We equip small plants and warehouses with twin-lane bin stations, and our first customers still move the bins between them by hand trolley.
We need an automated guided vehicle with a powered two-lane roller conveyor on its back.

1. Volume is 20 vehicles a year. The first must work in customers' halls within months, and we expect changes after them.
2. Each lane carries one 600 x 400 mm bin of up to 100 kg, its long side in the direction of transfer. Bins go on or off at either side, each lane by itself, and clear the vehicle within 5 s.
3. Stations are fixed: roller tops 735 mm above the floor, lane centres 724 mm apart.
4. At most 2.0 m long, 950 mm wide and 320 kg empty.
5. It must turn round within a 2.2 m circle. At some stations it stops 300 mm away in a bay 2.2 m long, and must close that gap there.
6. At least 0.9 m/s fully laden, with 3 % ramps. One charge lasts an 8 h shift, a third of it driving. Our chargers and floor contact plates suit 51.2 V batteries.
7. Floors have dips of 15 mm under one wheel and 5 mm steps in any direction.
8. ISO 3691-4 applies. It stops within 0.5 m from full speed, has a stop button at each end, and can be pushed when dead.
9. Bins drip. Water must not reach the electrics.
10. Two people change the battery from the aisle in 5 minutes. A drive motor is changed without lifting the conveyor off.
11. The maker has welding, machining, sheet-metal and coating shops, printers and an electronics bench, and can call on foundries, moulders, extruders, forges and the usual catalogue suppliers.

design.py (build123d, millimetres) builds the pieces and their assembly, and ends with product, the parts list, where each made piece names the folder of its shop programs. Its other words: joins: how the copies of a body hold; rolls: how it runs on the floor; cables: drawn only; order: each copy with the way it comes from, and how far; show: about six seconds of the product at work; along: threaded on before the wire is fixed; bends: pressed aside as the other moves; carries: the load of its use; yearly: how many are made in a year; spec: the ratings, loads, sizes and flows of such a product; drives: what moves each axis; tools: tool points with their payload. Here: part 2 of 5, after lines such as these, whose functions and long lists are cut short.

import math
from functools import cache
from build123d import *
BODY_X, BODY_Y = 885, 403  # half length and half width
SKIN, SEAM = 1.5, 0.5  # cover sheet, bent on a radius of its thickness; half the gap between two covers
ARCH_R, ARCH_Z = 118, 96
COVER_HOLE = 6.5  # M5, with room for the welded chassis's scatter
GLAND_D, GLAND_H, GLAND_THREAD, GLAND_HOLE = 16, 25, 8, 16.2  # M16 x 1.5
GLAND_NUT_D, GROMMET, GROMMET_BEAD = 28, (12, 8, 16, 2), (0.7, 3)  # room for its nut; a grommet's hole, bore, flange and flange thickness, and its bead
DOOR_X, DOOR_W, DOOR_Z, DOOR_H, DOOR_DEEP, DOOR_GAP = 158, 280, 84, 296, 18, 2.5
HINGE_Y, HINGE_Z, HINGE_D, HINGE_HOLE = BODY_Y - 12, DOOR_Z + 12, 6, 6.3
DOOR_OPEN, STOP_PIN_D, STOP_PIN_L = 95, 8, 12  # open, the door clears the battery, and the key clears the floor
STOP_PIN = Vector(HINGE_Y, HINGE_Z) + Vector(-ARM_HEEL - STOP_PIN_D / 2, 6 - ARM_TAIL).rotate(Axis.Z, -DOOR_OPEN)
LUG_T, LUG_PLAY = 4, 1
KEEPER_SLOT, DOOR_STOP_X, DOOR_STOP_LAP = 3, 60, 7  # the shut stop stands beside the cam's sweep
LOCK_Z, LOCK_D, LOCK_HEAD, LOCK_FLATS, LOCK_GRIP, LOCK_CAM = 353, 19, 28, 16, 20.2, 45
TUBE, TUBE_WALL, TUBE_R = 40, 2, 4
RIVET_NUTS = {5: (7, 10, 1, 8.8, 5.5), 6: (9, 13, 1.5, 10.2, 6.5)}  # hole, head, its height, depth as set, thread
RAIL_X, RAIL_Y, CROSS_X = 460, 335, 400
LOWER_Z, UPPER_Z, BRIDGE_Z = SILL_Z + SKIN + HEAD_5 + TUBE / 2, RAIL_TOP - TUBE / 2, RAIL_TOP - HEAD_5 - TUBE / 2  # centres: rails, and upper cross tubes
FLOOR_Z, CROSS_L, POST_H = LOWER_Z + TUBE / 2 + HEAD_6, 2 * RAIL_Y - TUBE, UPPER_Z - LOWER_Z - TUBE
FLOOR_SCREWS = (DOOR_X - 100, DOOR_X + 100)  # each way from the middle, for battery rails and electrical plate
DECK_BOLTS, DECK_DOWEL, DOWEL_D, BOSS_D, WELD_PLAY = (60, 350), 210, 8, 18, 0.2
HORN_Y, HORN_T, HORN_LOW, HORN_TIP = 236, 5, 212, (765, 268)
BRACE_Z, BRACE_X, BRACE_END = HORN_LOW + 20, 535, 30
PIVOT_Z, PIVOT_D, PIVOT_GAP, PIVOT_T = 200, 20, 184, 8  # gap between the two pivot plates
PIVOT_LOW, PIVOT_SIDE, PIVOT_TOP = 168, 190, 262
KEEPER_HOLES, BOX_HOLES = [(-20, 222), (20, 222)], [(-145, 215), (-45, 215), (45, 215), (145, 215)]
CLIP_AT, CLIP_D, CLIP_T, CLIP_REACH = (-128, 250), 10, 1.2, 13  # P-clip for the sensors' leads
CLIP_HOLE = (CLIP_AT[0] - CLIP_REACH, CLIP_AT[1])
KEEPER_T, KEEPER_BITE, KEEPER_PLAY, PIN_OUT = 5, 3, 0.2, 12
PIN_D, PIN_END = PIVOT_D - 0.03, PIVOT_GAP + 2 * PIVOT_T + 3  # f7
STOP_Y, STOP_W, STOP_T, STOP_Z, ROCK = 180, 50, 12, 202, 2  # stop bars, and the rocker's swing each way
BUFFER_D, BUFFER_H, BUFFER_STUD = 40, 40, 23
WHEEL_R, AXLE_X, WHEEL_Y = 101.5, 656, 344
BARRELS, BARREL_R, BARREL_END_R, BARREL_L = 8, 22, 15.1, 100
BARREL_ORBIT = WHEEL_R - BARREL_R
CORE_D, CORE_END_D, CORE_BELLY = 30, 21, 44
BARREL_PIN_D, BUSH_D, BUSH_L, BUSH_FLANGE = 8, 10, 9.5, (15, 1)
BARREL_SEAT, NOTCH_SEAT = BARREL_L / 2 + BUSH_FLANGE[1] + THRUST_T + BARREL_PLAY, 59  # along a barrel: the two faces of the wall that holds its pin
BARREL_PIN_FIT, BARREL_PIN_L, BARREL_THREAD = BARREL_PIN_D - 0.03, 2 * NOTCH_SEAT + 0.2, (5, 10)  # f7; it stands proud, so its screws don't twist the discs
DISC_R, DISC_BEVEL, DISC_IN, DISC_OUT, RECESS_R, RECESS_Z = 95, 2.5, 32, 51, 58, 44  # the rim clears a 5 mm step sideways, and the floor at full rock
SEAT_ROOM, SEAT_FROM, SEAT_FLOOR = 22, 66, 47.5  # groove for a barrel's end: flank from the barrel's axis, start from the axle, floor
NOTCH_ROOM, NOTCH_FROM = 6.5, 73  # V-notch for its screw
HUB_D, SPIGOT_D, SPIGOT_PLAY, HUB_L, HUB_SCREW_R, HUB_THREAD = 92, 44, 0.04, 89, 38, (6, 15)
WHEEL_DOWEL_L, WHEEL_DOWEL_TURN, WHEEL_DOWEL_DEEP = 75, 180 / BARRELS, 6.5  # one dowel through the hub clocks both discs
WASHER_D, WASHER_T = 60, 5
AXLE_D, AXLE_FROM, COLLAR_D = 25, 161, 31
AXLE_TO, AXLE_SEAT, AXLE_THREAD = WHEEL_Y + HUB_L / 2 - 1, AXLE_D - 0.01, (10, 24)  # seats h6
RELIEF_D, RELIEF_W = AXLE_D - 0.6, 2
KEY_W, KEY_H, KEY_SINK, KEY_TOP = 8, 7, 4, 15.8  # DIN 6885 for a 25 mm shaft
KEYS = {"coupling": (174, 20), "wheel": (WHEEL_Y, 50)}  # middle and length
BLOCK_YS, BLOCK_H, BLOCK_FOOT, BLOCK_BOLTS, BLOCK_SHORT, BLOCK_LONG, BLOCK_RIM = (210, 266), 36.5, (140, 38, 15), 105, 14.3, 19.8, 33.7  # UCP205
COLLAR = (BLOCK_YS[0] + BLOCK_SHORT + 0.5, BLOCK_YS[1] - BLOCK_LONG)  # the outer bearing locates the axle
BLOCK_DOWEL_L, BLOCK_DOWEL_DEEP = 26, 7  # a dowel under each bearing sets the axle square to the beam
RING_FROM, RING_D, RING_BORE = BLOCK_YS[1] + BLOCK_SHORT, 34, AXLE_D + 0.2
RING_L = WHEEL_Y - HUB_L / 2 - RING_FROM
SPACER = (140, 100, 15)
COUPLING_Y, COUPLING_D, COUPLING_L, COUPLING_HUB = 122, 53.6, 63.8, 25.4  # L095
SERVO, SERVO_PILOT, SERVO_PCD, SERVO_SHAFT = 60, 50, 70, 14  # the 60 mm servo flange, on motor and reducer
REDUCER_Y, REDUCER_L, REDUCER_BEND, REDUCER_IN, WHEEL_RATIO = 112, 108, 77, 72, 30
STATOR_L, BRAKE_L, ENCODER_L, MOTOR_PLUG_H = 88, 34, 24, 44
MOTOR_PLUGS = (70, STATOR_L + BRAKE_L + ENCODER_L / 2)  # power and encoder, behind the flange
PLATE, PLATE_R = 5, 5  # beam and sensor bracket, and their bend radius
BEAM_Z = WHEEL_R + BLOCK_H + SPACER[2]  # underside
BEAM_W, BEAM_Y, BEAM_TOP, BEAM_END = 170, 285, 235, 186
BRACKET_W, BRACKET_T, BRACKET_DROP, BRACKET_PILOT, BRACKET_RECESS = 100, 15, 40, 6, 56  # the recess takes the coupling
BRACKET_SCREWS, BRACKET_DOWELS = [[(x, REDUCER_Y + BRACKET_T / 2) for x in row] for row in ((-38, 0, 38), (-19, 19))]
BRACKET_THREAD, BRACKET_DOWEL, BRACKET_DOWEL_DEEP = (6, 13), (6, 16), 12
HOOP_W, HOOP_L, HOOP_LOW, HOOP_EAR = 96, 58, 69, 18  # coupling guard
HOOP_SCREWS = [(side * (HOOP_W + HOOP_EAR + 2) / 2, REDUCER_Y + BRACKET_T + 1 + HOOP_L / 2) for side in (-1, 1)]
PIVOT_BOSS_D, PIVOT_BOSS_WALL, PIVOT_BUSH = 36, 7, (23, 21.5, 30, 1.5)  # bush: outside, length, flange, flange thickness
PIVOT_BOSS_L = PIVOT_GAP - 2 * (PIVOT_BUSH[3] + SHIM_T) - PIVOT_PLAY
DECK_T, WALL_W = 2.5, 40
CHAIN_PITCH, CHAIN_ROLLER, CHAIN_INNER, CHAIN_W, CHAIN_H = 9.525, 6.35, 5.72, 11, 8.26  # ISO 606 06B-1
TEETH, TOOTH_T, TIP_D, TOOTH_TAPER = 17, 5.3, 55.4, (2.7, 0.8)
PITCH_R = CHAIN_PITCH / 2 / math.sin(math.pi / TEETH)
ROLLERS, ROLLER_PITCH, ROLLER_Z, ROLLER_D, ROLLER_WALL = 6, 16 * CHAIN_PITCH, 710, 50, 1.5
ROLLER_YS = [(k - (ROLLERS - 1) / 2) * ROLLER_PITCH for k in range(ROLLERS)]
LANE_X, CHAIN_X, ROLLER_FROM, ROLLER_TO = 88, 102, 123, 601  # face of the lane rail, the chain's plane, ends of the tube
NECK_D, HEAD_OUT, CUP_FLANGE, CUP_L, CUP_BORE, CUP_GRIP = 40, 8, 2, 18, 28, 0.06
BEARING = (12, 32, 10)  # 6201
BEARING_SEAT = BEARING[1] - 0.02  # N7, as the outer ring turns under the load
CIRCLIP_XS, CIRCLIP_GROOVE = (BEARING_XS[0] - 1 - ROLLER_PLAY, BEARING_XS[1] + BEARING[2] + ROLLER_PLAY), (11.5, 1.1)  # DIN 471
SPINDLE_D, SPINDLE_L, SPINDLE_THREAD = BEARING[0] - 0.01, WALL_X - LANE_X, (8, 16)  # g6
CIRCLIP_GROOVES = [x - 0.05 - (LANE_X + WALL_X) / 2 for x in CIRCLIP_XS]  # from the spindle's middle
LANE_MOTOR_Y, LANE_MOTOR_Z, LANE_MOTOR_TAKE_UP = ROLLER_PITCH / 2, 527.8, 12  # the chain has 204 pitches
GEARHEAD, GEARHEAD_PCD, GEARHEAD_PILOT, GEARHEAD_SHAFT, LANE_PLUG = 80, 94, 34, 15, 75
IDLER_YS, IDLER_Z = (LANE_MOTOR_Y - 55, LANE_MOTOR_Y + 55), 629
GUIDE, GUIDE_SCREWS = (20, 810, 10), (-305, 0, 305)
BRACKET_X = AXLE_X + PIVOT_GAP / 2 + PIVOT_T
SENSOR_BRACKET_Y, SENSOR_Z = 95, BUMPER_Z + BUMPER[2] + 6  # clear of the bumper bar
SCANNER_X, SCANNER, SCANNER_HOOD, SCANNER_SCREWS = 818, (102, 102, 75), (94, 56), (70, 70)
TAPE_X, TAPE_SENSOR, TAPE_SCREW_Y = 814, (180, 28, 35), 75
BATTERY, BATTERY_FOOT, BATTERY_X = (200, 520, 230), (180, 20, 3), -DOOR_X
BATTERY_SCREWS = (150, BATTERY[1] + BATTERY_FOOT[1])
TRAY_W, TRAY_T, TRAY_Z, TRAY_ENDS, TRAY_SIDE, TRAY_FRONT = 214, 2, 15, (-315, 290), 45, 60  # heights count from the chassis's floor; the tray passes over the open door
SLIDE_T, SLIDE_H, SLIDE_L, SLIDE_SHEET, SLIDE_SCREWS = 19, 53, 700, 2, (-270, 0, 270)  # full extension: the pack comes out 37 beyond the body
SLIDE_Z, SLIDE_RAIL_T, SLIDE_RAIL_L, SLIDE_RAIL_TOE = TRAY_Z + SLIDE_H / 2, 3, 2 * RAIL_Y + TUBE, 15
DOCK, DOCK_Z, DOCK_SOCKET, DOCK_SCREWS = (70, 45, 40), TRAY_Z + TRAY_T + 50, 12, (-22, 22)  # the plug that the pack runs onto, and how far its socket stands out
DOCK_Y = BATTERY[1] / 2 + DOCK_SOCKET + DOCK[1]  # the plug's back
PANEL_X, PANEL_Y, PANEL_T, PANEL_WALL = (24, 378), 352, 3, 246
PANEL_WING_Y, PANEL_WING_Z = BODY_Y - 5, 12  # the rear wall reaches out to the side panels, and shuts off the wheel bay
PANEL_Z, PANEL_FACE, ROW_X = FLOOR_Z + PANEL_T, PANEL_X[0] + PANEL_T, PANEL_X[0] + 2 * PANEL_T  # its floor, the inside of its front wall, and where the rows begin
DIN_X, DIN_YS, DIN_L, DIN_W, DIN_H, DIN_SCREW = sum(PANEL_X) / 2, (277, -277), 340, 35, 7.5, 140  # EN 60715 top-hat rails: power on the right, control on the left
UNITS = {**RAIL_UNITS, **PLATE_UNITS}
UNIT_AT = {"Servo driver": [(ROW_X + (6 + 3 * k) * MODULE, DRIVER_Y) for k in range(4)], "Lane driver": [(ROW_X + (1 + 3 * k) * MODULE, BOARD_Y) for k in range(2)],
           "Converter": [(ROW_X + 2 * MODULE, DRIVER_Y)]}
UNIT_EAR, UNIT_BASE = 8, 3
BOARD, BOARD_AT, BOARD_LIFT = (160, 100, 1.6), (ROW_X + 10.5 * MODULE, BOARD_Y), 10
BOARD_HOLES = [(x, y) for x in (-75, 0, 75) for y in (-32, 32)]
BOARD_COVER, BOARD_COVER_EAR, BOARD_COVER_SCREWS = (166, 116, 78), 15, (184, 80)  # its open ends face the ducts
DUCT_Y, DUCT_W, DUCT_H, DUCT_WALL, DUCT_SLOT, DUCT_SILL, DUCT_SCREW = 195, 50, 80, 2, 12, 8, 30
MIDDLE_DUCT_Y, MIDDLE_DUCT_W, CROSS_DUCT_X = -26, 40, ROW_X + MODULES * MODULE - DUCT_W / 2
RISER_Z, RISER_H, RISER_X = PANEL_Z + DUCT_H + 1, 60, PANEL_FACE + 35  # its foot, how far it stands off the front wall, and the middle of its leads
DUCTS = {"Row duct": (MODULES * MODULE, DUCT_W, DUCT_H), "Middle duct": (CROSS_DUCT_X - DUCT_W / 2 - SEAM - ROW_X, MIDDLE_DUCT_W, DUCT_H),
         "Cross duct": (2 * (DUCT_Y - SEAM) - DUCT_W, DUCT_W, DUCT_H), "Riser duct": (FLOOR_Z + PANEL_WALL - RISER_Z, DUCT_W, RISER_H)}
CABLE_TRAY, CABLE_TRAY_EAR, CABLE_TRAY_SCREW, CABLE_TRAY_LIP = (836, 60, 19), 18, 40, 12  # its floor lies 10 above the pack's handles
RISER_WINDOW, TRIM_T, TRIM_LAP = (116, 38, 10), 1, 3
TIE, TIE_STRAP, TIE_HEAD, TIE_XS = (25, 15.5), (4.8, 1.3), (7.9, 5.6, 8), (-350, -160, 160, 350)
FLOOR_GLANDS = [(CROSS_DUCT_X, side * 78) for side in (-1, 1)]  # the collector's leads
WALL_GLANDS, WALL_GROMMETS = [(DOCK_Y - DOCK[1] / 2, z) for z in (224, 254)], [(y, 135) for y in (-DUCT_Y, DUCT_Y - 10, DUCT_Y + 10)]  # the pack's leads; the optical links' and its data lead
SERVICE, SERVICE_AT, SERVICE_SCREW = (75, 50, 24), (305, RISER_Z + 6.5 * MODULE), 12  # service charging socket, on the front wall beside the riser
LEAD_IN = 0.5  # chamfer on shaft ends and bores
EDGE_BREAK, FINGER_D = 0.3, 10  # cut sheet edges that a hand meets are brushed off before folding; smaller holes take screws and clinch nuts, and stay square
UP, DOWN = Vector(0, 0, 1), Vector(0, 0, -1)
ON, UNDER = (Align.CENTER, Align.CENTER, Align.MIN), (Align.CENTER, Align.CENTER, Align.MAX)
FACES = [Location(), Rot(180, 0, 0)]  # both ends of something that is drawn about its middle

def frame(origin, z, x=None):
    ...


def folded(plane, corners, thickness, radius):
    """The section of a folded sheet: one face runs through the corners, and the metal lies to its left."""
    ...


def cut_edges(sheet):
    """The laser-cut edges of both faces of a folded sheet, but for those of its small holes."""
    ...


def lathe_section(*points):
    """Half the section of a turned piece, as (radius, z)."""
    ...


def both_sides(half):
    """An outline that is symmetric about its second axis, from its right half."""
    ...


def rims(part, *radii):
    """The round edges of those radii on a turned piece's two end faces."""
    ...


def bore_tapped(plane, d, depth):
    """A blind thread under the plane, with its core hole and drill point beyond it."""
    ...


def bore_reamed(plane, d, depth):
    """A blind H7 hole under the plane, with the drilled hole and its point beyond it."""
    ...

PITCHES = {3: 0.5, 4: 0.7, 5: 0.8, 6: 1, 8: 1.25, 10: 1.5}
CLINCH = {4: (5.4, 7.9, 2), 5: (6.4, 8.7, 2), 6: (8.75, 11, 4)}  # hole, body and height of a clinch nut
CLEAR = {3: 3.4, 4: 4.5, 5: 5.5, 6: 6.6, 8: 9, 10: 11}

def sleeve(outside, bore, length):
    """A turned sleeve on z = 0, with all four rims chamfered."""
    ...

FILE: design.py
def make_horn_brace():
    """Leads the wheels' side force from a horn to the corner post."""
    post, horn, y = CROSS_X + TUBE / 2, HORN_Y + HORN_T / 2, RAIL_Y - BRACE_END / 2
    with BuildPart() as brace:
        with BuildSketch():
            Polygon((post, y), (BRACE_X, horn), (BRACE_X + BRACE_END, horn), (BRACE_X + BRACE_END, horn + 5), (post + 5, y + BRACE_END), (post, y + BRACE_END), align=None)
        extrude(amount=HORN_T / 2, both=True)
    return brace.part


def make_cover_stop():
    """Backs the wrap behind the wheel arch against a kick; its tip leads the wrap's tongue in."""
    root, edge, tip = RAIL_Y + TUBE / 2, BODY_Y - 2 * SKIN - SEAM, AXLE_X - ARCH_R - 5
    with BuildPart() as stop:
        with BuildSketch():
            Polygon((RAIL_X - 50, root), (RAIL_X, root), (tip, edge - 14), (tip, edge - 4), (tip - 14, edge), (RAIL_X - 15, edge), align=None)
        extrude(amount=LUG_T / 2, both=True)
    return stop.part


def make_pivot_plate():
    y = HORN_Y - HORN_T / 2
    with BuildPart() as plate:
        with BuildSketch(Plane.YZ):
            Polygon(*both_sides([(35, PIVOT_LOW), (STOP_Y - STOP_W, PIVOT_SIDE), (y, PIVOT_SIDE), (y, PIVOT_TOP)]), align=None)
            with Locations((0, PIVOT_Z)):
                Circle(PIVOT_D / 2, mode=Mode.SUBTRACT)  # H7, reamed in line after welding
            with Locations(*KEEPER_HOLES, *BOX_HOLES):
                Circle(6 / 2, mode=Mode.SUBTRACT)  # M6
            with Locations(CLIP_HOLE):
                Circle(4 / 2, mode=Mode.SUBTRACT)  # M4
        extrude(amount=PIVOT_T / 2, both=True)
    return plate.part


def make_stop_bar():
    with BuildPart() as bar:
        Box(PIVOT_GAP, STOP_W, STOP_T, align=ON)
        Cylinder(CLEAR[8] / 2, STOP_T, align=ON, mode=Mode.SUBTRACT)
    return bar.part


def make_hinge_lug():
    root, top = RAIL_Y + TUBE / 2, HINGE_Z + 21
    with BuildPart() as lug:
        with BuildSketch(Plane.YZ) as outline:
            Polygon((root, LOWER_Z - 15), (HINGE_Y + 8, HINGE_Z - 11), (HINGE_Y + 8, HINGE_Z + 9), (root + 18, top), (root, top), align=None)
            fillet(outline.vertices().group_by(Axis.X)[-1], 5)
            with Locations((HINGE_Y, HINGE_Z)):
                Circle(HINGE_HOLE / 2, mode=Mode.SUBTRACT)
            with Locations(STOP_PIN):
                Circle((STOP_PIN_D + WELD_PLAY) / 2, mode=Mode.SUBTRACT)
        extrude(amount=LUG_T / 2, both=True)
    return lug.part


def make_stop_pin():
    with BuildPart() as pin:
        Cylinder(STOP_PIN_D / 2, STOP_PIN_L, align=ON)
    return pin.part


def make_lock_keeper():
    """The lock's cam turns up into its slot, whose flared mouth draws the door to its place."""
    root, low, cam = RAIL_Y + TUBE / 2, DOOR_Z + DOOR_H + 3, BODY_Y - LOCK_GRIP - 1
    with BuildPart() as keeper:
        with BuildSketch(Plane.YZ):
            Polygon((root, UPPER_Z - 13), (cam - 12, low), (cam + 12, low), (cam + 12, low + 21), (cam, low + 33), (root, low + 33), align=None)
            with Locations((cam, low)):
                SlotOverall(2 * (LOCK_Z + LOCK_CAM + 4 - low), KEEPER_SLOT, rotation=90, mode=Mode.SUBTRACT)
                Polygon(*both_sides([(KEEPER_SLOT / 2 + 2.5, 0), (KEEPER_SLOT / 2, 6)]), align=None, mode=Mode.SUBTRACT)
        extrude(amount=KEEPER_SLOT / 2, both=True)
    return keeper.part


def make_door_stop():
    """The door's top flange meets it when the door is flush, with the cam under the keeper's slot."""
    root, face, low = RAIL_Y + TUBE / 2, BODY_Y - DOOR_DEEP, DOOR_Z + DOOR_H - DOOR_STOP_LAP
    with BuildPart() as stop:
        with BuildSketch(Plane.YZ):
            Polygon((root, UPPER_Z - 13), (face - 12, low), (face, low), (face, UPPER_Z - 8), (face - 14, UPPER_Z + 8), (root, UPPER_Z + 8), align=None)
        extrude(amount=LUG_T / 2, both=True)
    return stop.part


def make_sensor_bracket():
    """Hangs on the outer pivot plate; carries scanner and guide sensor, and touches neither cover nor bumper bar."""
    corners = [(BRACKET_X, KEEPER_HOLES[0][1] + 14), (BRACKET_X, SENSOR_Z), (SCANNER_X + SCANNER_SCREWS[0] / 2 + 12, SENSOR_Z)]
    with BuildPart() as bracket:
        extrude(folded(Plane.XZ, corners, PLATE, PLATE_R), amount=SENSOR_BRACKET_Y, both=True)
        with BuildSketch(Plane.YZ.offset(BRACKET_X)):
            with Locations(*KEEPER_HOLES, *BOX_HOLES[1:3]):
                Circle(CLEAR[6] / 2)
            with Locations((0, PIVOT_Z)):
                Circle(PIVOT_D / 2 + 1)
            with Locations((0, SENSOR_Z + 65)):
                RectangleRounded(110, 80, 10)
        extrude(amount=PLATE, mode=Mode.SUBTRACT)
        with BuildSketch(Plane.XY.offset(SENSOR_Z)):
            with Locations((SCANNER_X, 0)), GridLocations(*SCANNER_SCREWS, 2, 2):
                Circle(CLEAR[5] / 2)
            with Locations(*[(TAPE_X, side * TAPE_SCREW_Y) for side in (-1, 1)]):
                Circle(5 / 2)  # M5
        extrude(amount=PLATE, mode=Mode.SUBTRACT)
    return bracket.part


# ======== Axle beam and drive line
def make_axle_beam():
    """A channel about x = 0 that carries two drives; at the end of the swing its flanges meet a stop bar."""
    edge = STOP_Y + STOP_W / 2 - 5
    flange = PIVOT_Z + (STOP_Z - PIVOT_Z - edge * math.sin(math.radians(ROCK))) / math.cos(math.radians(ROCK))
    with BuildPart() as beam:
        extrude(folded(Plane.XZ, [(-BEAM_W / 2, BEAM_TOP), (-BEAM_W / 2, BEAM_Z), (BEAM_W / 2, BEAM_Z), (BEAM_W / 2, BEAM_TOP)], PLATE, PLATE_R), amount=BEAM_Y, both=True)
        with BuildSketch(Plane.YZ):
            Polygon(*both_sides([(BEAM_Y, 0), (BEAM_Y, BEAM_END), (edge, flange), (STOP_Y - STOP_W + 10, flange), (45, BEAM_TOP)]), align=None)
            with Locations((0, PIVOT_Z)):
                Circle((PIVOT_BOSS_D + WELD_PLAY) / 2, mode=Mode.SUBTRACT)
        extrude(amount=BEAM_W, both=True, mode=Mode.INTERSECT)
        with BuildSketch(Plane.XY.offset(BEAM_Z)):
            with Locations(*[(way * BLOCK_BOLTS / 2, y) for way in (-1, 1) for y in BLOCK_YS]):
                Circle(CLEAR[10] / 2)
            with Locations(*BRACKET_SCREWS):
                Circle(CLEAR[6] / 2)
            with Locations(*[(0, y) for y in BLOCK_YS]):
                Circle(DOWEL_D / 2)  # H7; all the dowels' holes are reamed in one jig after welding
            with Locations(*BRACKET_DOWELS):
                Circle(BRACKET_DOWEL[0] / 2)  # H7
            with Locations((0, STOP_Y)):
                Circle(CLEAR[8] / 2)
            with Locations(*HOOP_SCREWS):
                Circle(5 / 2)  # M5
            mirror(about=Plane.XZ)
        extrude(amount=PLATE, mode=Mode.SUBTRACT)
    return beam.part


def make_pivot_boss():
    """A length of tube that takes a bush in each end; its bore is reamed H7 in the welded beam."""
    with BuildPart() as boss:
        Cylinder(PIVOT_BOSS_D / 2, PIVOT_BOSS_L)
        Cylinder(PIVOT_BUSH[0] / 2, PIVOT_BOSS_L, mode=Mode.SUBTRACT)
        chamfer(rims(boss.part, PIVOT_BUSH[0] / 2), PIVOT_BUSH[3])
    return boss.part


def make_pivot_pin():
    """z = 0 is the inboard face of the inner pivot plate; the keeper lies in the slot behind it."""
    with BuildPart() as pin:
        with Locations((0, 0, -PIN_OUT)):
            Cylinder(PIN_D / 2, PIN_OUT + PIN_END, align=ON)
        chamfer(pin.edges().filter_by(GeomType.CIRCLE), 1)
        with Locations((PIVOT_D - KEEPER_BITE, 0, -KEEPER_T / 2)):
            Box(PIVOT_D, PIVOT_D, KEEPER_T + 2 * KEEPER_PLAY, mode=Mode.SUBTRACT)
    return pin.part


def make_pin_keeper():
    """After DIN 15058."""
    low = PIVOT_Z + PIVOT_D / 2 - KEEPER_BITE + KEEPER_PLAY
    with BuildPart() as keeper:
        with BuildSketch(Plane.YZ):
            with Locations((0, low)):
                RectangleRounded(60, 26, 2, align=(Align.CENTER, Align.MIN))
            with Locations(*KEEPER_HOLES):
                Circle(CLEAR[6] / 2, mode=Mode.SUBTRACT)
        extrude(amount=-KEEPER_T)
    return keeper.part


def make_spacer_plate():
    with BuildPart() as plate:
        Box(*SPACER, align=UNDER)
        with GridLocations(BLOCK_BOLTS, BLOCK_YS[1] - BLOCK_YS[0], 2, 2):
            Cylinder(CLEAR[10] / 2, SPACER[2], align=UNDER, mode=Mode.SUBTRACT)
        with GridLocations(0, BLOCK_YS[1] - BLOCK_YS[0], 1, 2):
            Cylinder(DOWEL_D / 2, SPACER[2], align=UNDER, mode=Mode.SUBTRACT)  # H7
    return plate.part


def make_reducer_bracket():
    """The reducer's flange seats on z = 0, centred by its pilot; the edge at +x is dowelled to the beam."""
    top = BEAM_Z - WHEEL_R
    with BuildPart() as bracket:
        with BuildSketch():
            with Locations((top, 0)):
                Rectangle(top + BRACKET_DROP, BRACKET_W, align=(Align.MAX, Align.CENTER))
            Circle(SERVO_PILOT / 2, mode=Mode.SUBTRACT)  # H7
            with PolarLocations(SERVO_PCD / 2, 4, 45):
                Circle(CLEAR[5] / 2, mode=Mode.SUBTRACT)
        extrude(amount=BRACKET_T)
        with Locations((0, 0, BRACKET_PILOT)):
            Cylinder(BRACKET_RECESS / 2, BRACKET_T, align=ON, mode=Mode.SUBTRACT)
        add([bore_tapped(frame((top, x, y - REDUCER_Y), (1, 0, 0)), *BRACKET_THREAD) for x, y in BRACKET_SCREWS], mode=Mode.SUBTRACT)
        add([bore_reamed(frame((top, x, y - REDUCER_Y), (1, 0, 0)), BRACKET_DOWEL[0], BRACKET_DOWEL_DEEP) for x, y in BRACKET_DOWELS], mode=Mode.SUBTRACT)
    return bracket.part


def make_coupling_guard():
    """Hangs from the beam at z = 0 round a coupling."""
    half, drop = HOOP_W / 2, BEAM_Z - HOOP_LOW
    section = both_sides([(half + HOOP_EAR, -SKIN), (half, -SKIN), (half, -drop)])[::-1]
    with BuildPart() as guard:
        extrude(folded(Plane.XZ, section, SKIN, SKIN), amount=HOOP_L / 2, both=True)
        with Locations(*[(x, 0) for x, _ in HOOP_SCREWS]):
            Cylinder(COVER_HOLE / 2, 4 * SKIN, mode=Mode.SUBTRACT)
    return guard.part


def make_axle():
    """z counts from the vehicle's middle; both keyways face +x."""
    seat, collar = AXLE_SEAT / 2, COLLAR_D / 2
    with BuildPart() as axle:
        revolve(lathe_section((0, AXLE_FROM), (seat, AXLE_FROM), (seat, COLLAR[0]), (collar, COLLAR[0]), (collar, COLLAR[1]), (seat, COLLAR[1]), (seat, AXLE_TO), (0, AXLE_TO)), Axis.Z)
        chamfer(rims(axle.part, seat), 1)
        with Locations((0, 0, COLLAR[0] - RELIEF_W), (0, 0, COLLAR[1])):  # grinding reliefs
            add(ring(COLLAR_D, RELIEF_D, RELIEF_W), mode=Mode.SUBTRACT)
        with BuildSketch(Plane.YZ.offset(AXLE_D / 2 - KEY_SINK)):
            for middle, length in KEYS.values():
                with Locations((0, middle)):
                    SlotOverall(length, KEY_W, rotation=90)
        extrude(amount=KEY_H, mode=Mode.SUBTRACT)
        add(bore_tapped(Pos(0, 0, AXLE_TO), *AXLE_THREAD), mode=Mode.SUBTRACT)
    return axle.part


def make_locating_ring():
    return sleeve(RING_D, RING_BORE, RING_L)


def make_end_washer():
    with BuildPart() as washer:
        Cylinder(WASHER_D / 2, WASHER_T, align=ON)
        Cylinder(5.25, WASHER_T, align=ON, mode=Mode.SUBTRACT)
    return washer.part


# ======== Mecanum wheel
def make_wheel_hub():
    spigot = (SPIGOT_D - SPIGOT_PLAY) / 2
    with BuildPart() as hub:
        Cylinder(HUB_D / 2, 2 * DISC_IN)
        Cylinder(spigot, HUB_L)
        Cylinder(AXLE_D / 2, HUB_L, mode=Mode.SUBTRACT)  # H7
        chamfer(rims(hub.part, spigot, AXLE_D / 2), LEAD_IN)
        Box(KEY_TOP, KEY_W, HUB_L, align=(Align.MIN, Align.CENTER, Align.CENTER), mode=Mode.SUBTRACT)
        hole = bore_tapped(Pos(0, 0, DISC_IN), *HUB_THREAD)
        with Locations(*FACES), PolarLocations(HUB_SCREW_R, BARRELS):
            add(hole, mode=Mode.SUBTRACT)
        with PolarLocations(HUB_SCREW_R, 1, WHEEL_DOWEL_TURN):
            Cylinder(DOWEL_D / 2, 2 * DISC_IN, mode=Mode.SUBTRACT)  # H7
    return hub.part


def vee_groove(start, depth, floor=0):
    """A 90 degree groove from x = start outward; its flanks meet on z = 0, or end on a flat floor at z = floor."""
    half = [(floor, floor), (depth, depth)]
    with BuildPart() as groove:
        with BuildSketch(Plane.YZ.offset(start)):
            Polygon(*dict.fromkeys(both_sides(half)), align=None)
        extrude(amount=WHEEL_R + 10 - start, dir=(1, 0, 0))
        revolve(Pos(start, 0) * Rot(0, 0, 90) * lathe_section(*dict.fromkeys([(0, floor), *half, (0, depth)])), Axis((start, 0, 0), (0, 0, 1)), 180)
    return groove.part


def vee_root(seat, room):
    """Round the wheel and along its axle: the root of a V with one flank square to a barrel at seat, the other one room beside its axis."""
    return (seat - room) / math.sqrt(2), (seat + room) / math.sqrt(2)


def barrel_frame(hand):
    return frame((BARREL_ORBIT, 0, 0), (0, hand, 1), (1, 0, 0))


def wheel_disc(hand):
    """Both discs of a wheel are alike: grooves inside take the barrels' ends, reamed holes their pins, and notches in the rim their screws."""
    (seat_y, seat_z), (notch_y, notch_z) = vee_root(BARREL_SEAT, SEAT_ROOM), vee_root(NOTCH_SEAT, -NOTCH_ROOM)
    seat = vee_groove(SEAT_FROM, seat_z - DISC_IN + 1, seat_z - SEAT_FLOOR).moved(Pos(0, hand * seat_y, seat_z) * Rot(180, 0, 0))
    notch = vee_groove(NOTCH_FROM, DISC_OUT - notch_z + 1).moved(Pos(0, hand * notch_y, notch_z))
    rim = [(DISC_R, DISC_IN), (DISC_R, DISC_OUT - DISC_BEVEL), (DISC_R - DISC_BEVEL, DISC_OUT)]
    with BuildPart() as disc:
        revolve(lathe_section((SPIGOT_D / 2, DISC_IN), *rim, (RECESS_R, DISC_OUT), (RECESS_R, RECESS_Z), (SPIGOT_D / 2, RECESS_Z)), Axis.Z)  # bore H7
        chamfer(rims(disc.part, SPIGOT_D / 2, DISC_R), LEAD_IN)
        with PolarLocations(0, BARRELS):
            add([seat, notch], mode=Mode.SUBTRACT)
            with Locations(barrel_frame(hand) * Pos(0, 0, BARREL_SEAT - 1)):
                Cylinder(BARREL_PIN_D / 2, NOTCH_SEAT - BARREL_SEAT + 2, align=ON, mode=Mode.SUBTRACT)  # H7
        with PolarLocations(HUB_SCREW_R, BARRELS):
            Cylinder(CLEAR[6] / 2, DISC_OUT, align=ON, mode=Mode.SUBTRACT)
        add(bore_reamed(Rot(0, 0, WHEEL_DOWEL_TURN) * frame((HUB_SCREW_R, 0, DISC_IN), DOWN), DOWEL_D, WHEEL_DOWEL_DEEP), mode=Mode.SUBTRACT)
    return disc.part


def make_wheel_disc_a():
    return wheel_disc(1)


def make_wheel_disc_b():
    return wheel_disc(-1)


def core_outline():
    end, belly = (CORE_END_D / 2, BARREL_L / 2), (CORE_D / 2, CORE_BELLY / 2)
    return [(end[0], -end[1]), (belly[0], -belly[1]), belly, end]


def make_barrel_core():
    """A bush is pressed into each end of its bore."""
    with BuildPart() as core:
        revolve(lathe_section((0, -BARREL_L / 2), *core_outline(), (0, BARREL_L / 2)), Axis.Z)
        Cylinder(BUSH_D / 2, BARREL_L, mode=Mode.SUBTRACT)  # H7
        chamfer(rims(core.part, BUSH_D / 2), LEAD_IN)
    return core.part


def make_barrel_tyre():
    """Polyurethane moulded over the core; the eight crowns together make a round wheel."""
    inside, half = core_outline(), BARREL_L / 2
    with BuildPart() as tyre:
        with BuildSketch(Plane.XZ):
            with BuildLine():
                ThreePointArc((BARREL_END_R, -half), (BARREL_R, 0), (BARREL_END_R, half))
                Polyline((BARREL_END_R, half), *inside[::-1], (BARREL_END_R, -half))
            make_face()
        revolve(axis=Axis.Z)
    return tyre.part


def tapped_shaft(d, length, thread, depth):
    """About its middle, with a thread in each end."""
    with BuildPart() as shaft:
        Cylinder(d / 2, length)
        chamfer(shaft.edges().filter_by(GeomType.CIRCLE), LEAD_IN)
        add([bore_tapped(face * Pos(0, 0, length / 2), thread, depth) for face in FACES], mode=Mode.SUBTRACT)
    return shaft.part


def make_barrel_pin():
    """Lies in both discs, which bear on its plain shank; its screws only keep it in."""
    return tapped_shaft(BARREL_PIN_FIT, BARREL_PIN_L, *BARREL_THREAD)


# ======== Conveyor roller and chain drive
def make_roller_tube():
    with BuildPart() as tube:
        Cylinder(ROLLER_D / 2, ROLLER_TO - ROLLER_FROM, align=ON)
        Cylinder(ROLLER_D / 2 - ROLLER_WALL, ROLLER_TO - ROLLER_FROM, align=ON, mode=Mode.SUBTRACT)
    return tube.part


def make_roller_spindle():
    with BuildPart() as spindle:
        add(tapped_shaft(SPINDLE_D, SPINDLE_L, *SPINDLE_THREAD))
        with Locations((0, 0, CIRCLIP_GROOVES[0]), (0, 0, CIRCLIP_GROOVES[1])):
            add(ring(BEARING[0] + 1, *CIRCLIP_GROOVE), mode=Mode.SUBTRACT)
    return spindle.part


def cup_spigot(start):
    """The outline of the part of a cup that is pressed into the tube, from its flange at z = start."""
    grip, shoulder = ROLLER_D / 2 - ROLLER_WALL + CUP_GRIP / 2, start + CUP_FLANGE
    return [(ROLLER_D / 2, start), (ROLLER_D / 2, shoulder), (grip, shoulder), (grip, shoulder + CUP_L - 2), (grip - 0.7, shoulder + CUP_L), (CUP_BORE / 2, shoulder + CUP_L)]


def bearing_seat(mouth):
    """The outline of a 6201 seat, with its lead-in at z = mouth."""
    seat, floor = BEARING_SEAT / 2, mouth + BEARING[2]
    return [(CUP_BORE / 2, floor), (seat, floor), (seat, mouth + LEAD_IN), (seat + LEAD_IN, mouth)]


def make_idle_cup():
    with BuildPart() as cup:
        revolve(lathe_section(*cup_spigot(0), *bearing_seat(0)), Axis.Z)
    return cup.part


def tooth_rim():
    """The outline of a sprocket's rim about z = 0; the teeth narrow toward their tips."""
    tip, half = TIP_D / 2, TOOTH_T / 2
    return [(tip - TOOTH_TAPER[0], -half), (tip, TOOTH_TAPER[1] - half), (tip, half - TOOTH_TAPER[1]), (tip - TOOTH_TAPER[0], half)]


def tooth_gap():
    """The gap on +x, after ISO 606: the roller's seat, and a straight flank from its end to beyond the tips."""
    seat, spread = 0.505 * CHAIN_ROLLER, 70 - 45 / TEETH
    end = Vector(PITCH_R, 0) + Vector(-seat, 0).rotate(Axis.Z, -spread)
    return seat, end, end + Vector(0, 5).rotate(Axis.Z, -spread)

def tooth_gaps():
    seat, end, out = tooth_gap()
    with BuildSketch() as gap:
        with BuildLine():
            ThreePointArc((end.X, end.Y), (PITCH_R - seat, 0), (end.X, -end.Y))
            Polyline((end.X, -end.Y), (out.X, -out.Y), (out.X, out.Y), (end.X, end.Y))
        make_face()
    with BuildSketch() as gaps:
        with PolarLocations(0, TEETH):
            add(gap.sketch)
    return gaps.sketch


def make_sprocket_head():
    """Sprocket, neck and bearing cup of a roller in one piece, about the chain's plane."""
    neck, flange = NECK_D / 2, ROLLER_FROM - CUP_FLANGE - CHAIN_X
    with BuildPart() as head:
        revolve(lathe_section((neck, -HEAD_OUT), (neck, -TOOTH_T / 2), *tooth_rim(), (neck, TOOTH_T / 2), (neck, flange), *cup_spigot(flange), *bearing_seat(-HEAD_OUT)), Axis.Z)
        extrude(tooth_gaps(), amount=TOOTH_T, both=True, mode=Mode.SUBTRACT)
    return head.part


def make_chain_guide():
    """Keeps the chain's top run in mesh with the rollers."""
    with BuildPart() as guide:
        Box(*GUIDE, align=(Align.MIN, Align.CENTER, Align.CENTER))
        with Locations(*[frame((0, y, 0), (1, 0, 0)) for y in GUIDE_SCREWS]):
            Cylinder(4 / 2, GUIDE[0], align=ON, mode=Mode.SUBTRACT)  # M4
    return guide.part


# ======== Battery drawer and electrical plate
def make_battery_rail(brushed=True):
    """An angle along y that carries a slide; its foot is screwed down at x = 0, and the drawer lies toward +x."""
    back = (FLOOR_SCREWS[1] - FLOOR_SCREWS[0] - TRAY_W) / 2 - SLIDE_T - SLIDE_RAIL_T
    with BuildPart() as rail:
        extrude(folded(Plane.XZ, [(back, TRAY_Z + SLIDE_H), (back, 0), (SLIDE_RAIL_TOE, 0)], SLIDE_RAIL_T, SLIDE_RAIL_T), amount=SLIDE_RAIL_L / 2, both=True)
        with GridLocations(0, 2 * RAIL_Y, 1, 2):
            Cylinder(CLEAR[6] / 2, SLIDE_RAIL_T, align=ON, mode=Mode.SUBTRACT)
        with Locations(*[frame((back, y, SLIDE_Z), (1, 0, 0)) for y in SLIDE_SCREWS]):
            Cylinder(CLEAR[5] / 2, SLIDE_RAIL_T, align=ON, mode=Mode.SUBTRACT)
        if brushed:
            chamfer(cut_edges(rail.part), EDGE_BREAK)
    return rail.part


def make_battery_tray(brushed=True):
    """A pan between the slides, with a hand hole in its front wall."""
    (front, rear), half = TRAY_ENDS, TRAY_W / 2
    sides = [(-half, TRAY_Z + TRAY_SIDE), (-half, TRAY_Z), (half, TRAY_Z), (half, TRAY_Z + TRAY_SIDE)]
    with BuildPart() as tray:
        extrude(folded(Plane.XZ.offset(-rear), sides, TRAY_T, TRAY_T), amount=rear - front - 3 * TRAY_T)
        extrude(folded(Plane.YZ, [(front, TRAY_Z + TRAY_FRONT), (front, TRAY_Z), (front + 10, TRAY_Z)], TRAY_T, TRAY_T), amount=half - 3 * TRAY_T, both=True)
        with BuildSketch(Plane.XZ.offset(-front)), Locations((0, TRAY_Z + TRAY_FRONT / 2)):
            SlotOverall(110, 28)
        extrude(amount=-TRAY_T, mode=Mode.SUBTRACT)
        with Locations(*[frame((0, y, SLIDE_Z), (1, 0, 0)) for y in SLIDE_SCREWS]):
            Cylinder(CLEAR[5] / 2, TRAY_W, mode=Mode.SUBTRACT)
        with BuildSketch(Plane.XY.offset(TRAY_Z)):
            with GridLocations(*BATTERY_SCREWS, 2, 2):
                Circle(CLINCH[6][0] / 2)
            RectangleRounded(BATTERY[0] - 50, BATTERY[1] - 70, 20)
        extrude(amount=TRAY_T, mode=Mode.SUBTRACT)
        if brushed:
            chamfer(cut_edges(tray.part), EDGE_BREAK)
    return tray.part


def make_plug_bracket():
    """Bridges the battery rails behind the drawer, under their rear screws, and holds the battery's plug."""
    span, low, top = FLOOR_SCREWS[1] - FLOOR_SCREWS[0], SLIDE_RAIL_T, DOCK_Z + DOCK[2] / 2
    with BuildPart() as bracket:
        extrude(folded(Plane.YZ, [(DOCK_Y, top), (DOCK_Y, low), (SLIDE_RAIL_L / 2, low)], SLIDE_RAIL_T, SLIDE_RAIL_T), amount=span, both=True)
        with BuildSketch(Plane.XZ):
            Polygon(*both_sides([(span / 2 + 10, 0), (span / 2 + 10, low + 3 * SLIDE_RAIL_T), (DOCK[0] / 2 + 5, top)]), align=None)
            with Locations(*[(x, DOCK_Z) for x in DOCK_SCREWS]):
                Circle(CLEAR[5] / 2, mode=Mode.SUBTRACT)
        extrude(amount=-SLIDE_RAIL_L, mode=Mode.INTERSECT)
        with Locations((0, RAIL_Y, low)), GridLocations(span, 0, 2, 1):
            Cylinder(CLEAR[6] / 2, SLIDE_RAIL_T, align=ON, mode=Mode.SUBTRACT)
    return bracket.part


def unit_screws(unit, at):
    return [(at[0], at[1] + side * (unit[1] / 2 + UNIT_EAR)) for side in (-1, 1)]


def duct_screws(name):
    return [Pos(x, 0) for x in (DUCT_SCREW, DUCTS[name][0] - DUCT_SCREW)]


def on_wall(y, z, along=(0, 1, 0)):
    """A frame on the inside of the electrical plate's front wall."""
    return frame((PANEL_FACE, y, z), (1, 0, 0), along)


UNIT_SCREWS = [p for name, places in UNIT_AT.items() for at in places for p in unit_screws(UNITS[name], at)]
DIN_SCREWS = [(DIN_X + side * DIN_SCREW, y) for y in DIN_YS for side in (-1, 1)]
BOARD_POSTS = [(BOARD_AT[0] + x, BOARD_AT[1] + y) for x, y in BOARD_HOLES]
PLATE_SCREWS = [(x, side * RAIL_Y) for x in FLOOR_SCREWS for side in (-1, 1)]
DUCT_PLACES = {"Row duct": [Pos(ROW_X, side * DUCT_Y, PANEL_Z) for side in (-1, 1)], "Middle duct": [Pos(ROW_X, MIDDLE_DUCT_Y, PANEL_Z)],
               "Cross duct": [frame((CROSS_DUCT_X, -DUCTS["Cross duct"][0] / 2, PANEL_Z), UP, (0, 1, 0))], "Riser duct": [on_wall(side * DUCT_Y, RISER_Z, UP) for side in (-1, 1)]}
DUCT_SEATS = [place * screw for name, places in DUCT_PLACES.items() for place in places for screw in duct_screws(name)]
BOARD_COVER_SEATS = [Pos(*BOARD_AT, PANEL_Z) * screw for screw in GridLocations(*BOARD_COVER_SCREWS, 2, 2)]
SERVICE_SEATS = [on_wall(*SERVICE_AT) * Pos(0, side * SERVICE_SCREW) for side in (-1, 1)]
CLINCH_SEATS = [*[Pos(*at, PANEL_Z) for at in UNIT_SCREWS + DIN_SCREWS], *DUCT_SEATS, *BOARD_COVER_SEATS, *SERVICE_SEATS]
GLAND_SEATS, GROMMET_SEATS = [*[Pos(*at, PANEL_Z) for at in FLOOR_GLANDS], *[on_wall(*at) for at in WALL_GLANDS]], [on_wall(*at) for at in WALL_GROMMETS]


def make_electrical_plate():
    """Floor and both bulkheads of the electrics' box, where they stand in the vehicle; it also spreads the drivers' heat."""
    (front, rear), top = PANEL_X, FLOOR_Z + PANEL_WALL
    holes = [(CLEAR[6], [Pos(*at, PANEL_Z) for at in PLATE_SCREWS]), (4.2, [Pos(*at, PANEL_Z) for at in BOARD_POSTS]),  # 4.2 for M3 clinch standoffs
             (CLINCH[4][0], CLINCH_SEATS), (GLAND_HOLE, GLAND_SEATS), (GROMMET[0], GROMMET_SEATS)]
    with BuildPart() as plate:
        extrude(folded(Plane.XZ, [(front, top), (front, FLOOR_Z), (rear, FLOOR_Z), (rear, top)], PANEL_T, PANEL_T), amount=PANEL_Y, both=True)
        with BuildSketch(Plane.YZ.offset(rear)), Locations((0, top)):
            RectangleRounded(2 * PANEL_WING_Y, PANEL_WALL - PANEL_WING_Z, 5, align=(Align.CENTER, Align.MAX))
        extrude(amount=-PANEL_T)
        for d, seats in holes:
            with Locations(*seats):
                Cylinder(d / 2, PANEL_T, align=UNDER, mode=Mode.SUBTRACT)
    return plate.part


def make_board_cover():
    """A hat over the controller board, on z = 0; it lifts off without a lead being pulled."""
    half, top = BOARD_COVER[0] / 2, BOARD_COVER[2] - SKIN
    with BuildPart() as cover:
        extrude(folded(Plane.XZ, both_sides([(half + BOARD_COVER_EAR, 0), (half, 0), (half, top)])[::-1], SKIN, SKIN), amount=BOARD_COVER[1] / 2, both=True)
        with GridLocations(*BOARD_COVER_SCREWS, 2, 2):
            Cylinder(CLEAR[4] / 2, SKIN, align=ON, mode=Mode.SUBTRACT)
    return cover.part


def make_cable_tray():
    """Hangs under both upper cross tubes at z = 0, and carries the harness over the battery drawer. The leads come up through its window, and leave over its turned-down ends."""
    (length, width, depth), bend = CABLE_TRAY, 3 * SKIN
    hat = both_sides([(width / 2 + CABLE_TRAY_EAR, -SKIN), (width / 2, -SKIN), (width / 2, -depth)])[::-1]
    lips = both_sides([(length / 2 + bend, SKIN - depth - CABLE_TRAY_LIP), (length / 2 + bend, SKIN - depth)])
    with BuildPart() as tray:
        extrude(folded(Plane.YZ, hat, SKIN, SKIN), amount=length / 2, both=True)
        extrude(folded(Plane.XZ, lips, SKIN, SKIN), amount=width / 2 - bend, both=True)
        with BuildSketch():
            with GridLocations(2 * CROSS_X, 2 * CABLE_TRAY_SCREW, 2, 2):
                Circle(COVER_HOLE / 2)
            with Locations((RISER_X, 0)):
                RectangleRounded(*RISER_WINDOW)
            with Locations(*[(x, 0) for x in TIE_XS]), GridLocations(0, TIE[0] + 3, 1, 2):
                Rectangle(TIE_STRAP[0] + 2, 3)
        extrude(amount=-depth, mode=Mode.SUBTRACT)
    return tray.part


def make_controller_board():
    with BuildPart() as board:
        with BuildSketch():
            RectangleRounded(*BOARD[:2], 2)
            with Locations(*BOARD_HOLES):
                Circle(3.2 / 2, mode=Mode.SUBTRACT)
        extrude(amount=BOARD[2])
    return board.part


# ======== Bought: fasteners and bearings
def ring(outside, bore, length):
    with BuildPart() as piece:
        Cylinder(outside / 2, length, align=ON)
        Cylinder(bore / 2, length, align=ON, mode=Mode.SUBTRACT)
    return piece.part


def hexagon(across, z=0):
    with BuildSketch(Plane.XY.offset(z)) as outline:
        RegularPolygon(across / 2, 6, major_radius=False)
    return outline.sketch


@cache
def make_cap_screw(d, length):
    """ISO 4762."""
    head, key = {3: (5.5, 2.5), 4: (7, 3), 5: (8.5, 4), 6: (10, 5), 8: (13, 6)}[d]
    with BuildPart() as screw:
        Cylinder(head / 2, d, align=ON)
        Cylinder(d / 2, length, align=UNDER)
        extrude(hexagon(key, d), amount=-d / 2, mode=Mode.SUBTRACT)
    return screw.part


@cache
def make_button_screw(d, length):
    """ISO 7380."""
    head, high, key = {4: (7.6, 2.2, 2.5), 5: (9.5, 2.75, 3), 6: (10.5, 3.3, 4), 8: (14, 4.4, 5)}[d]
    with BuildPart() as screw:
        revolve(lathe_section((0, -length), (d / 2, -length), (d / 2, 0), (head / 2, 0), (head / 2, 0.15 * high), (0.42 * head, 0.55 * high), (0.62 * key, high), (0, high)), Axis.Z)
        extrude(hexagon(key, high), amount=-0.6 * high, mode=Mode.SUBTRACT)
    return screw.part


def make_collar_screw():
    """ISO 7380-2, M5 x 8."""
    with BuildPart() as screw:
        add(make_button_screw(5, 8))
        Cylinder(11.8 / 2, 1, align=ON)
    return screw.part


def make_hex_bolt(d, length):
    """ISO 4017."""
    across, high = {8: (13, 5.3), 10: (16, 6.4)}[d]
    with BuildPart() as bolt:
        extrude(hexagon(across), amount=high)
        Cylinder(d / 2, length, align=UNDER)
    return bolt.part


def make_flange_bolt(d, length):
    """DIN 6921."""
    across, high, flange, edge = {5: (8, 5.4, 11.8, 1), 6: (10, 6.6, 14.2, 1.1), 10: (15, 9.2, 22.3, 1.5)}[d]
    with BuildPart() as bolt:
        extrude(hexagon(across), amount=high)
        Cylinder(flange / 2, edge, align=ON)
        Cylinder(d / 2, length, align=UNDER)
    return bolt.part


def make_rivet_nut(d):
    """As set, with its head on z = 0; the collar that folds out behind the wall is left off."""
    hole, head, high, deep, threaded = RIVET_NUTS[d]
    neck, start = 0.4 * hole, threaded - deep
    with BuildPart() as nut:
        revolve(lathe_section((d / 2, -deep), (hole / 2, -deep), (hole / 2, 0), (head / 2, 0), (head / 2, high), (neck, high), (neck, start), (d / 2, start)), Axis.Z)
    return nut.part


def make_clinch_nut(d):
    hole, body, high = CLINCH[d]
    with BuildPart() as nut:
        revolve(lathe_section((d / 2, -0.9), (hole / 2, -0.9), (hole / 2, 0), (body / 2, 0), (body / 2, high), (d / 2, high)), Axis.Z)
    return nut.part


def make_nut(d, across, high):
    with BuildPart() as nut:
        extrude(hexagon(across), amount=high)
        Cylinder(d / 2, high, align=ON, mode=Mode.SUBTRACT)
    return nut.part


def make_set_screw(length):
    """ISO 4026, M6."""
    with BuildPart() as screw:
        Cylinder(3, length, align=UNDER)
        chamfer(screw.edges().group_by(Axis.Z)[0], 0.6)
        extrude(hexagon(3), amount=-2, mode=Mode.SUBTRACT)
    return screw.part


def make_dowel(d, length):
    """ISO 2338."""
    with BuildPart() as dowel:
        Cylinder(d / 2, length, align=ON)
        chamfer(dowel.edges().filter_by(GeomType.CIRCLE), d / 10)
    return dowel.part


def make_clinch_stud():
    with BuildPart() as stud:
        Cylinder(4 / 2, 12, align=ON)
    return stud.part


def make_standoff(length):
    """M5, 8 across flats, with an undercut stud of 8."""
    undercut = 1.5 * PITCHES[5]
    with BuildPart() as standoff:
        Cylinder(4.72, length, align=ON)
        chamfer(standoff.edges().filter_by(GeomType.CIRCLE), 0.64)
        extrude(Rot(0, 0, 30) * hexagon(8), amount=length, mode=Mode.INTERSECT)
        with Locations((0, 0, length)):
            Cylinder(5 / 2, 10, align=UNDER, mode=Mode.SUBTRACT)
        Cylinder(5 / 2 - 0.65 * PITCHES[5], undercut, align=UNDER)
        with Locations((0, 0, -undercut)):
            Cylinder(5 / 2, 8 - undercut, align=UNDER)
        chamfer(standoff.edges().group_by(Axis.Z)[0], 0.6 * PITCHES[5])
    return standoff.part


def make_clip(groove, outside, thickness, gap):
    """A circlip or E-clip in its groove, open toward +x."""
    with BuildPart() as clip:
        add(ring(outside, groove, thickness))
        Box(outside, gap, 3 * thickness, align=(Align.MIN, Align.CENTER, Align.CENTER), mode=Mode.SUBTRACT)
    return clip.part


def make_key(length):
    """DIN 6885 A, along z, with its underside on x = 0."""
    with BuildPart() as key:
        with BuildSketch(Plane.YZ):
            SlotOverall(length, KEY_W, rotation=90)
        extrude(amount=KEY_H)
    return key.part


def make_flanged_bush(bore, outside, length, flange, thickness):
    """The flange stands on z = 0."""
    with BuildPart() as bush:
        low = thickness - length
        revolve(lathe_section((bore / 2, low), (outside / 2, low), (outside / 2, 0), (flange / 2, 0), (flange / 2, thickness), (bore / 2, thickness)), Axis.Z)
    return bush.part


def make_gland():
    """Its seal, which closes on the cable, is left off."""
    entry, neck, dome = GLAND_D / 2, 7.6, 10.6
    with BuildPart() as gland:
        revolve(lathe_section((0, -GLAND_THREAD), (entry, -GLAND_THREAD), (entry, 0), (neck, 0), (neck, 5.5), (dome, 5.5), (dome, 19), (neck, GLAND_H), (0, GLAND_H)), Axis.Z)
        extrude(hexagon(19), amount=3.5)
        Cylinder(5, 2 * GLAND_H, mode=Mode.SUBTRACT)
    return gland.part


def make_cable_clip():
    """On z = 0, with the leads along y; its two tabs are drawn as one."""
    with BuildPart() as clip:
        with BuildSketch(Plane.XZ):
            Rectangle(CLIP_REACH + 5, 2 * CLIP_T, align=(Align.MIN, Align.MIN))
            with Locations((0, CLIP_D / 2 + CLIP_T)):
                Circle(CLIP_D / 2 + CLIP_T)
                Circle(CLIP_D / 2, mode=Mode.SUBTRACT)
        extrude(amount=5, both=True)
        with Locations((CLIP_REACH, 0)):
            Cylinder(CLEAR[4] / 2, 2 * CLIP_T, align=ON, mode=Mode.SUBTRACT)
    return clip.part


def make_pillow_block():
    """UCP205 with its outer ring, about the shaft; the foot faces +x."""
    with BuildPart() as block:
        with BuildSketch(Plane.YZ.offset(BLOCK_H)):
            RectangleRounded(*BLOCK_FOOT[:2], 11)
            with GridLocations(BLOCK_BOLTS, 0, 2, 1):
                SlotOverall(18, 13, mode=Mode.SUBTRACT)
        extrude(amount=-BLOCK_FOOT[2])
        with BuildSketch():
            Circle(34.5)
            Polygon((0, -34.5), (BLOCK_H - 7, -38), (BLOCK_H - 7, 38), (0, 34.5), align=None)
        extrude(amount=11.5, both=True)
        with Locations(frame((0, 0, 0), (-1, 1, 0))):
            Cylinder(3, 41, align=ON)  # grease nipple
        Cylinder(BLOCK_RIM / 2 + 0.05, BLOCK_FOOT[1], mode=Mode.SUBTRACT)
        with Locations(*[face * Pos(0, 0, 8.5) for face in FACES]):
            Cylinder(24, 5, align=ON, mode=Mode.SUBTRACT)  # the seals lie deep
        with Locations(frame((BLOCK_H, 0, 0), (1, 0, 0))):
            Cylinder(DOWEL_D / 2, BLOCK_DOWEL_DEEP, align=UNDER, mode=Mode.SUBTRACT)  # locating hole
    return block.part


GRUB_HOLES = [Rot(0, 0, turn) * frame((BLOCK_RIM / 2, 0, 5 - BLOCK_LONG), (1, 0, 0)) for turn in (120, 240)]


def make_pillow_block_ring():
    with BuildPart() as inner:
        add(ring(BLOCK_RIM, AXLE_D, BLOCK_SHORT + BLOCK_LONG).moved(Pos(0, 0, -BLOCK_LONG)))
        with Locations(*GRUB_HOLES):
            Cylinder(3, BLOCK_RIM / 2, align=UNDER, mode=Mode.SUBTRACT)
    return inner.part


def make_buffer_plate():
    """The plate of a rubber stop, under z = 0, with its stud."""
    with BuildPart() as plate:
        Cylinder(BUFFER_D / 2, 2, align=UNDER)
        Cylinder(4, BUFFER_STUD, align=ON)
    return plate.part


def make_buffer_rubber():
    with BuildPart() as rubber:
        revolve(lathe_section((0, -BUFFER_H), (BUFFER_D / 2 - 5, -BUFFER_H), (BUFFER_D / 2, -2), (0, -2)), Axis.Z)
    return rubber.part


# ======== Bought: drives
def keyed_shaft(d, start, end, key):
    """Along z, with its key on +x."""
    with BuildPart() as shaft:
        with Locations((0, 0, start)):
            Cylinder(d / 2, end - start, align=ON)
        with BuildSketch(Plane.YZ), Locations((0, end - 2 - key / 2)):
            SlotOverall(key, 5, rotation=90)
        extrude(amount=d / 2 + 2)
    return shaft.part


def servo_flange(thickness, hole):
    """Under z = 0."""
    with BuildPart() as flange:
        with BuildSketch():
            RectangleRounded(SERVO, SERVO, 4)
            with PolarLocations(SERVO_PCD / 2, 4, 45):
                Circle(hole / 2, mode=Mode.SUBTRACT)
        extrude(amount=-thickness)
    return flange.part


REDUCER_INPUT = frame((0, REDUCER_IN, -REDUCER_BEND), (0, 1, 0), (1, 0, 0))
CLAMP_SCREW = frame((11.5, -4, -11), (0, -1, 0))  # in the input hub; the key reaches it from the wheel's side


def make_reducer_case():
    """Two planetary stages behind the output flange at z = 0, then the bevel stage, whose input faces +y."""
    with BuildPart() as case:
        add(servo_flange(12, 5))
        Cylinder(SERVO_PILOT / 2, 3, align=ON)
        Cylinder(SERVO / 2 - 1, REDUCER_BEND, align=UNDER)
        with Locations((0, 0, -REDUCER_BEND)):
            Box(SERVO, SERVO, 2 * (REDUCER_L - REDUCER_BEND))
        with Locations(REDUCER_INPUT):
            add(servo_flange(16, 5))
            Cylinder(SERVO / 2 - 4, REDUCER_IN, align=UNDER)
            Cylinder(SERVO_PILOT / 2 + 0.05, 3.5, align=UNDER, mode=Mode.SUBTRACT)
            Cylinder(13.05, REDUCER_IN, align=UNDER, mode=Mode.SUBTRACT)
            Cylinder(18.5, 17.5, align=UNDER, mode=Mode.SUBTRACT)
        with Locations(REDUCER_INPUT * CLAMP_SCREW):
            Cylinder(4.5, SERVO, align=ON, mode=Mode.SUBTRACT)  # way in for the key
        with Locations((0, 0, 3)):
            Cylinder(10.05, REDUCER_BEND + 18, align=UNDER, mode=Mode.SUBTRACT)
    return case.part


def make_reducer_output():
    with BuildPart() as output:
        add(keyed_shaft(SERVO_SHAFT, 0, COUPLING_Y + COUPLING_HUB - REDUCER_Y, 25))
        with Locations((0, 0, 3)):
            Cylinder(10, REDUCER_BEND + 17.5, align=UNDER)
    return output.part


def make_reducer_input():
    """Pinion shaft with the slit collar that takes the motor's shaft, under the input flange's face."""
    bore, end = SERVO_SHAFT / 2, 10.2 - REDUCER_IN
    with BuildPart() as hub:
        revolve(lathe_section((0, end), (13, end), (13, -17), (18, -17), (18, -5), (bore, -5), (bore, -31), (0, -31)), Axis.Z)
        Box(20, 1.5, 28, align=(Align.MIN, Align.CENTER, Align.MAX), mode=Mode.SUBTRACT)
        with Locations(CLAMP_SCREW):
            Cylinder(3.8, 15, align=ON, mode=Mode.SUBTRACT)
            Cylinder(CLEAR[4] / 2, 4, align=UNDER, mode=Mode.SUBTRACT)
            Cylinder(2, 20, align=UNDER, mode=Mode.SUBTRACT)
    return hub.part


def servo_body(start, length, bore):
    """A length of the motor behind its flange, with corners fluted for the screws."""
    with BuildPart() as body:
        with BuildSketch(Plane.XY.offset(-start)):
            Rectangle(SERVO, SERVO)
            with PolarLocations(SERVO_PCD / 2 + 3, 4, 45):
                Circle(9, mode=Mode.SUBTRACT)
            Circle(bore / 2, mode=Mode.SUBTRACT)
        extrude(amount=-length)
    return body.part


def make_servo_stator():
    with BuildPart() as stator:
        add([servo_flange(8, CLEAR[5]), servo_body(8, STATOR_L - 8, 30.6)])
        Cylinder(SERVO_PILOT / 2, 3, align=ON)
        Cylinder(SERVO_SHAFT / 2 + 0.05, 20, mode=Mode.SUBTRACT)
        with Locations((SERVO / 2, 0, -MOTOR_PLUGS[0])):
            Box(MOTOR_PLUG_H - SERVO / 2, 22, 22, align=(Align.MIN, Align.CENTER, Align.CENTER))  # power and brake plug
    return stator.part


def make_servo_rotor():
    with BuildPart() as rotor:
        tail = -STATOR_L - BRAKE_L - ENCODER_L / 2
        revolve(lathe_section((0, tail), (5, tail), (5, 2 - STATOR_L), (15, 2 - STATOR_L), (15, -9), (SERVO_SHAFT / 2, -9), (SERVO_SHAFT / 2, 30), (0, 30)), Axis.Z)
    return rotor.part


def make_servo_brake():
    return servo_body(STATOR_L, BRAKE_L, 10.1)


def make_servo_encoder():
    with BuildPart() as encoder:
        with Locations((0, 0, -STATOR_L - BRAKE_L)):
            Cylinder(SERVO / 2 - 2, ENCODER_L, align=UNDER)
            Cylinder(5.05, ENCODER_L - 6, align=UNDER, mode=Mode.SUBTRACT)
        with Locations((SERVO / 4, 0, -MOTOR_PLUGS[1])):
            Box(MOTOR_PLUG_H - SERVO / 4, 18, 16, align=(Align.MIN, Align.CENTER, Align.CENTER))  # plug
    return encoder.part


def jaws(start, length, spread, count, first):
    with BuildPart() as teeth:
        for k in range(count):
            section = lathe_section((14, start), (COUPLING_D / 2, start), (COUPLING_D / 2, start + length), (14, start + length))
            revolve(Rot(0, 0, first + k * 360 / count - spread / 2) * section, Axis.Z, spread)
    return teeth.part


def make_coupling_hub(bore, key_w, key_top, first):
    """Its outer face lies on z = 0, its keyway and its set screw face +x and -x."""
    with BuildPart() as hub:
        add([ring(COUPLING_D, bore, COUPLING_HUB), jaws(COUPLING_HUB, COUPLING_L - 2 * COUPLING_HUB - 2, 30, 3, first)])
        Box(key_top, key_w, COUPLING_HUB, align=(Align.MIN, Align.CENTER, Align.MIN), mode=Mode.SUBTRACT)
        with Locations(frame((0, 0, COUPLING_HUB / 2), (-1, 0, 0))):
            Cylinder(3, COUPLING_D, align=ON, mode=Mode.SUBTRACT)
    return hub.part


def make_coupling_spider():
    with BuildPart() as spider:
        start, length = COUPLING_HUB + 2, COUPLING_L - 2 * COUPLING_HUB - 4
        add([jaws(start, length, 30, 6, 30), ring(28, 20, length).moved(Pos(0, 0, start))])
    return spider.part


def make_lane_motor_case():
    """Gearhead, motor and brake under z = 0; the plug faces -x."""
    with BuildPart() as case:
        with BuildSketch():
            RectangleRounded(GEARHEAD, GEARHEAD, 4)
        extrude(amount=-54)
        Cylinder(GEARHEAD / 2 - 2, 108, align=UNDER)
        Cylinder(GEARHEAD / 2 - 6, 146, align=UNDER)
        Cylinder(GEARHEAD_PILOT / 2, DECK_T, align=ON)
        with Locations((0, 0, -LANE_PLUG)):
            Box(GEARHEAD / 2 + 10, 22, 18, align=(Align.MAX, Align.CENTER, Align.CENTER))
        Cylinder(GEARHEAD_SHAFT / 2 + 0.05, 61, mode=Mode.SUBTRACT)
        with PolarLocations(GEARHEAD_PCD / 2, 4, 45):
            Cylinder(3, 15, align=UNDER, mode=Mode.SUBTRACT)
    return case.part


def make_lane_motor_shaft():
    return keyed_shaft(GEARHEAD_SHAFT, -30, 39, 22)


def make_sprocket(bore, hub, length, key_top=0):
    """06B-1 about z = 0; one that is keyed has a set screw opposite the key."""
    with BuildPart() as sprocket:
        low, high = -TOOTH_T / 2, length - TOOTH_T / 2
        revolve(lathe_section((bore / 2, low), *tooth_rim(), (hub / 2, -low), (hub / 2, high), (bore / 2, high)), Axis.Z)
        extrude(tooth_gaps(), amount=TOOTH_T, both=True, mode=Mode.SUBTRACT)
        if key_top:
            Box(key_top, 5, 3 * length, align=(Align.MIN, Align.CENTER, Align.CENTER), mode=Mode.SUBTRACT)
            with Locations(frame((0, 0, length / 2), (-1, 0, 0))):
                Cylinder(3, hub, align=ON, mode=Mode.SUBTRACT)
    return sprocket.part


# The chain's wheels in the order it meets them, as (y, z, 1 if it runs clockwise round it)
CHAIN_WHEELS = [(ROLLER_YS[0], ROLLER_Z, 1), (ROLLER_YS[-1], ROLLER_Z, 1), (IDLER_YS[1], IDLER_Z, -1), (LANE_MOTOR_Y, LANE_MOTOR_Z, 1), (IDLER_YS[0], IDLER_Z, -1)]


@cache
def chain_runs():
    """The free runs from wheel to wheel, as (start, end) on the pitch circles."""
    runs = []
    for (*a, turn_a), (*b, turn_b) in zip(CHAIN_WHEELS, CHAIN_WHEELS[1:] + CHAIN_WHEELS[:1]):
        a, b = Vector(*a), Vector(*b)
        left = (b - a).normalized().rotate(Axis.Z, 90 + math.degrees(math.asin((turn_b - turn_a) * PITCH_R / (b - a).length)))
        runs.append((a + left * turn_a * PITCH_R, b + left * turn_b * PITCH_R))
    return runs


@cache
def chain_pins():
    """Where the chain's rollers lie: a pitch apart along the runs, a tooth apart round the wheels."""
    runs, stretches = chain_runs(), []
    for (start, end), (leave, _), (y, z, turn) in zip(runs, runs[1:] + runs[:1], CHAIN_WHEELS[1:] + CHAIN_WHEELS[:1]):
        centre = Vector(y, z)
        wrap = (turn * (end - centre).get_signed_angle(leave - centre, DOWN)) % 360
        stretches.append(((end - start).length / CHAIN_PITCH, lambda part, a=start, b=end: a + (b - a) * part))
        stretches.append((wrap * TEETH / 360, lambda part, c=centre, arm=end - centre, by=-turn * wrap: c + arm.rotate(Axis.Z, by * part)))
    total = sum(pitches for pitches, _ in stretches)
    pins, done, step = [], 0, total / round(total)
    for pitches, point in stretches:
        while len(pins) * step < done + pitches - 1e-6:
            pins.append(point((len(pins) * step - done) / pitches))
        done += pitches
    return pins


def chain_wheel(y, z):
    """The frame of a sprocket in the chain's plane, with a tooth gap turned to one of the chain's rollers."""
    seated = min(chain_pins(), key=lambda pin: abs((pin - Vector(y, z)).length - PITCH_R))
    return frame((CHAIN_X, y, z), (1, 0, 0), (0, seated.X - y, seated.Y - z))
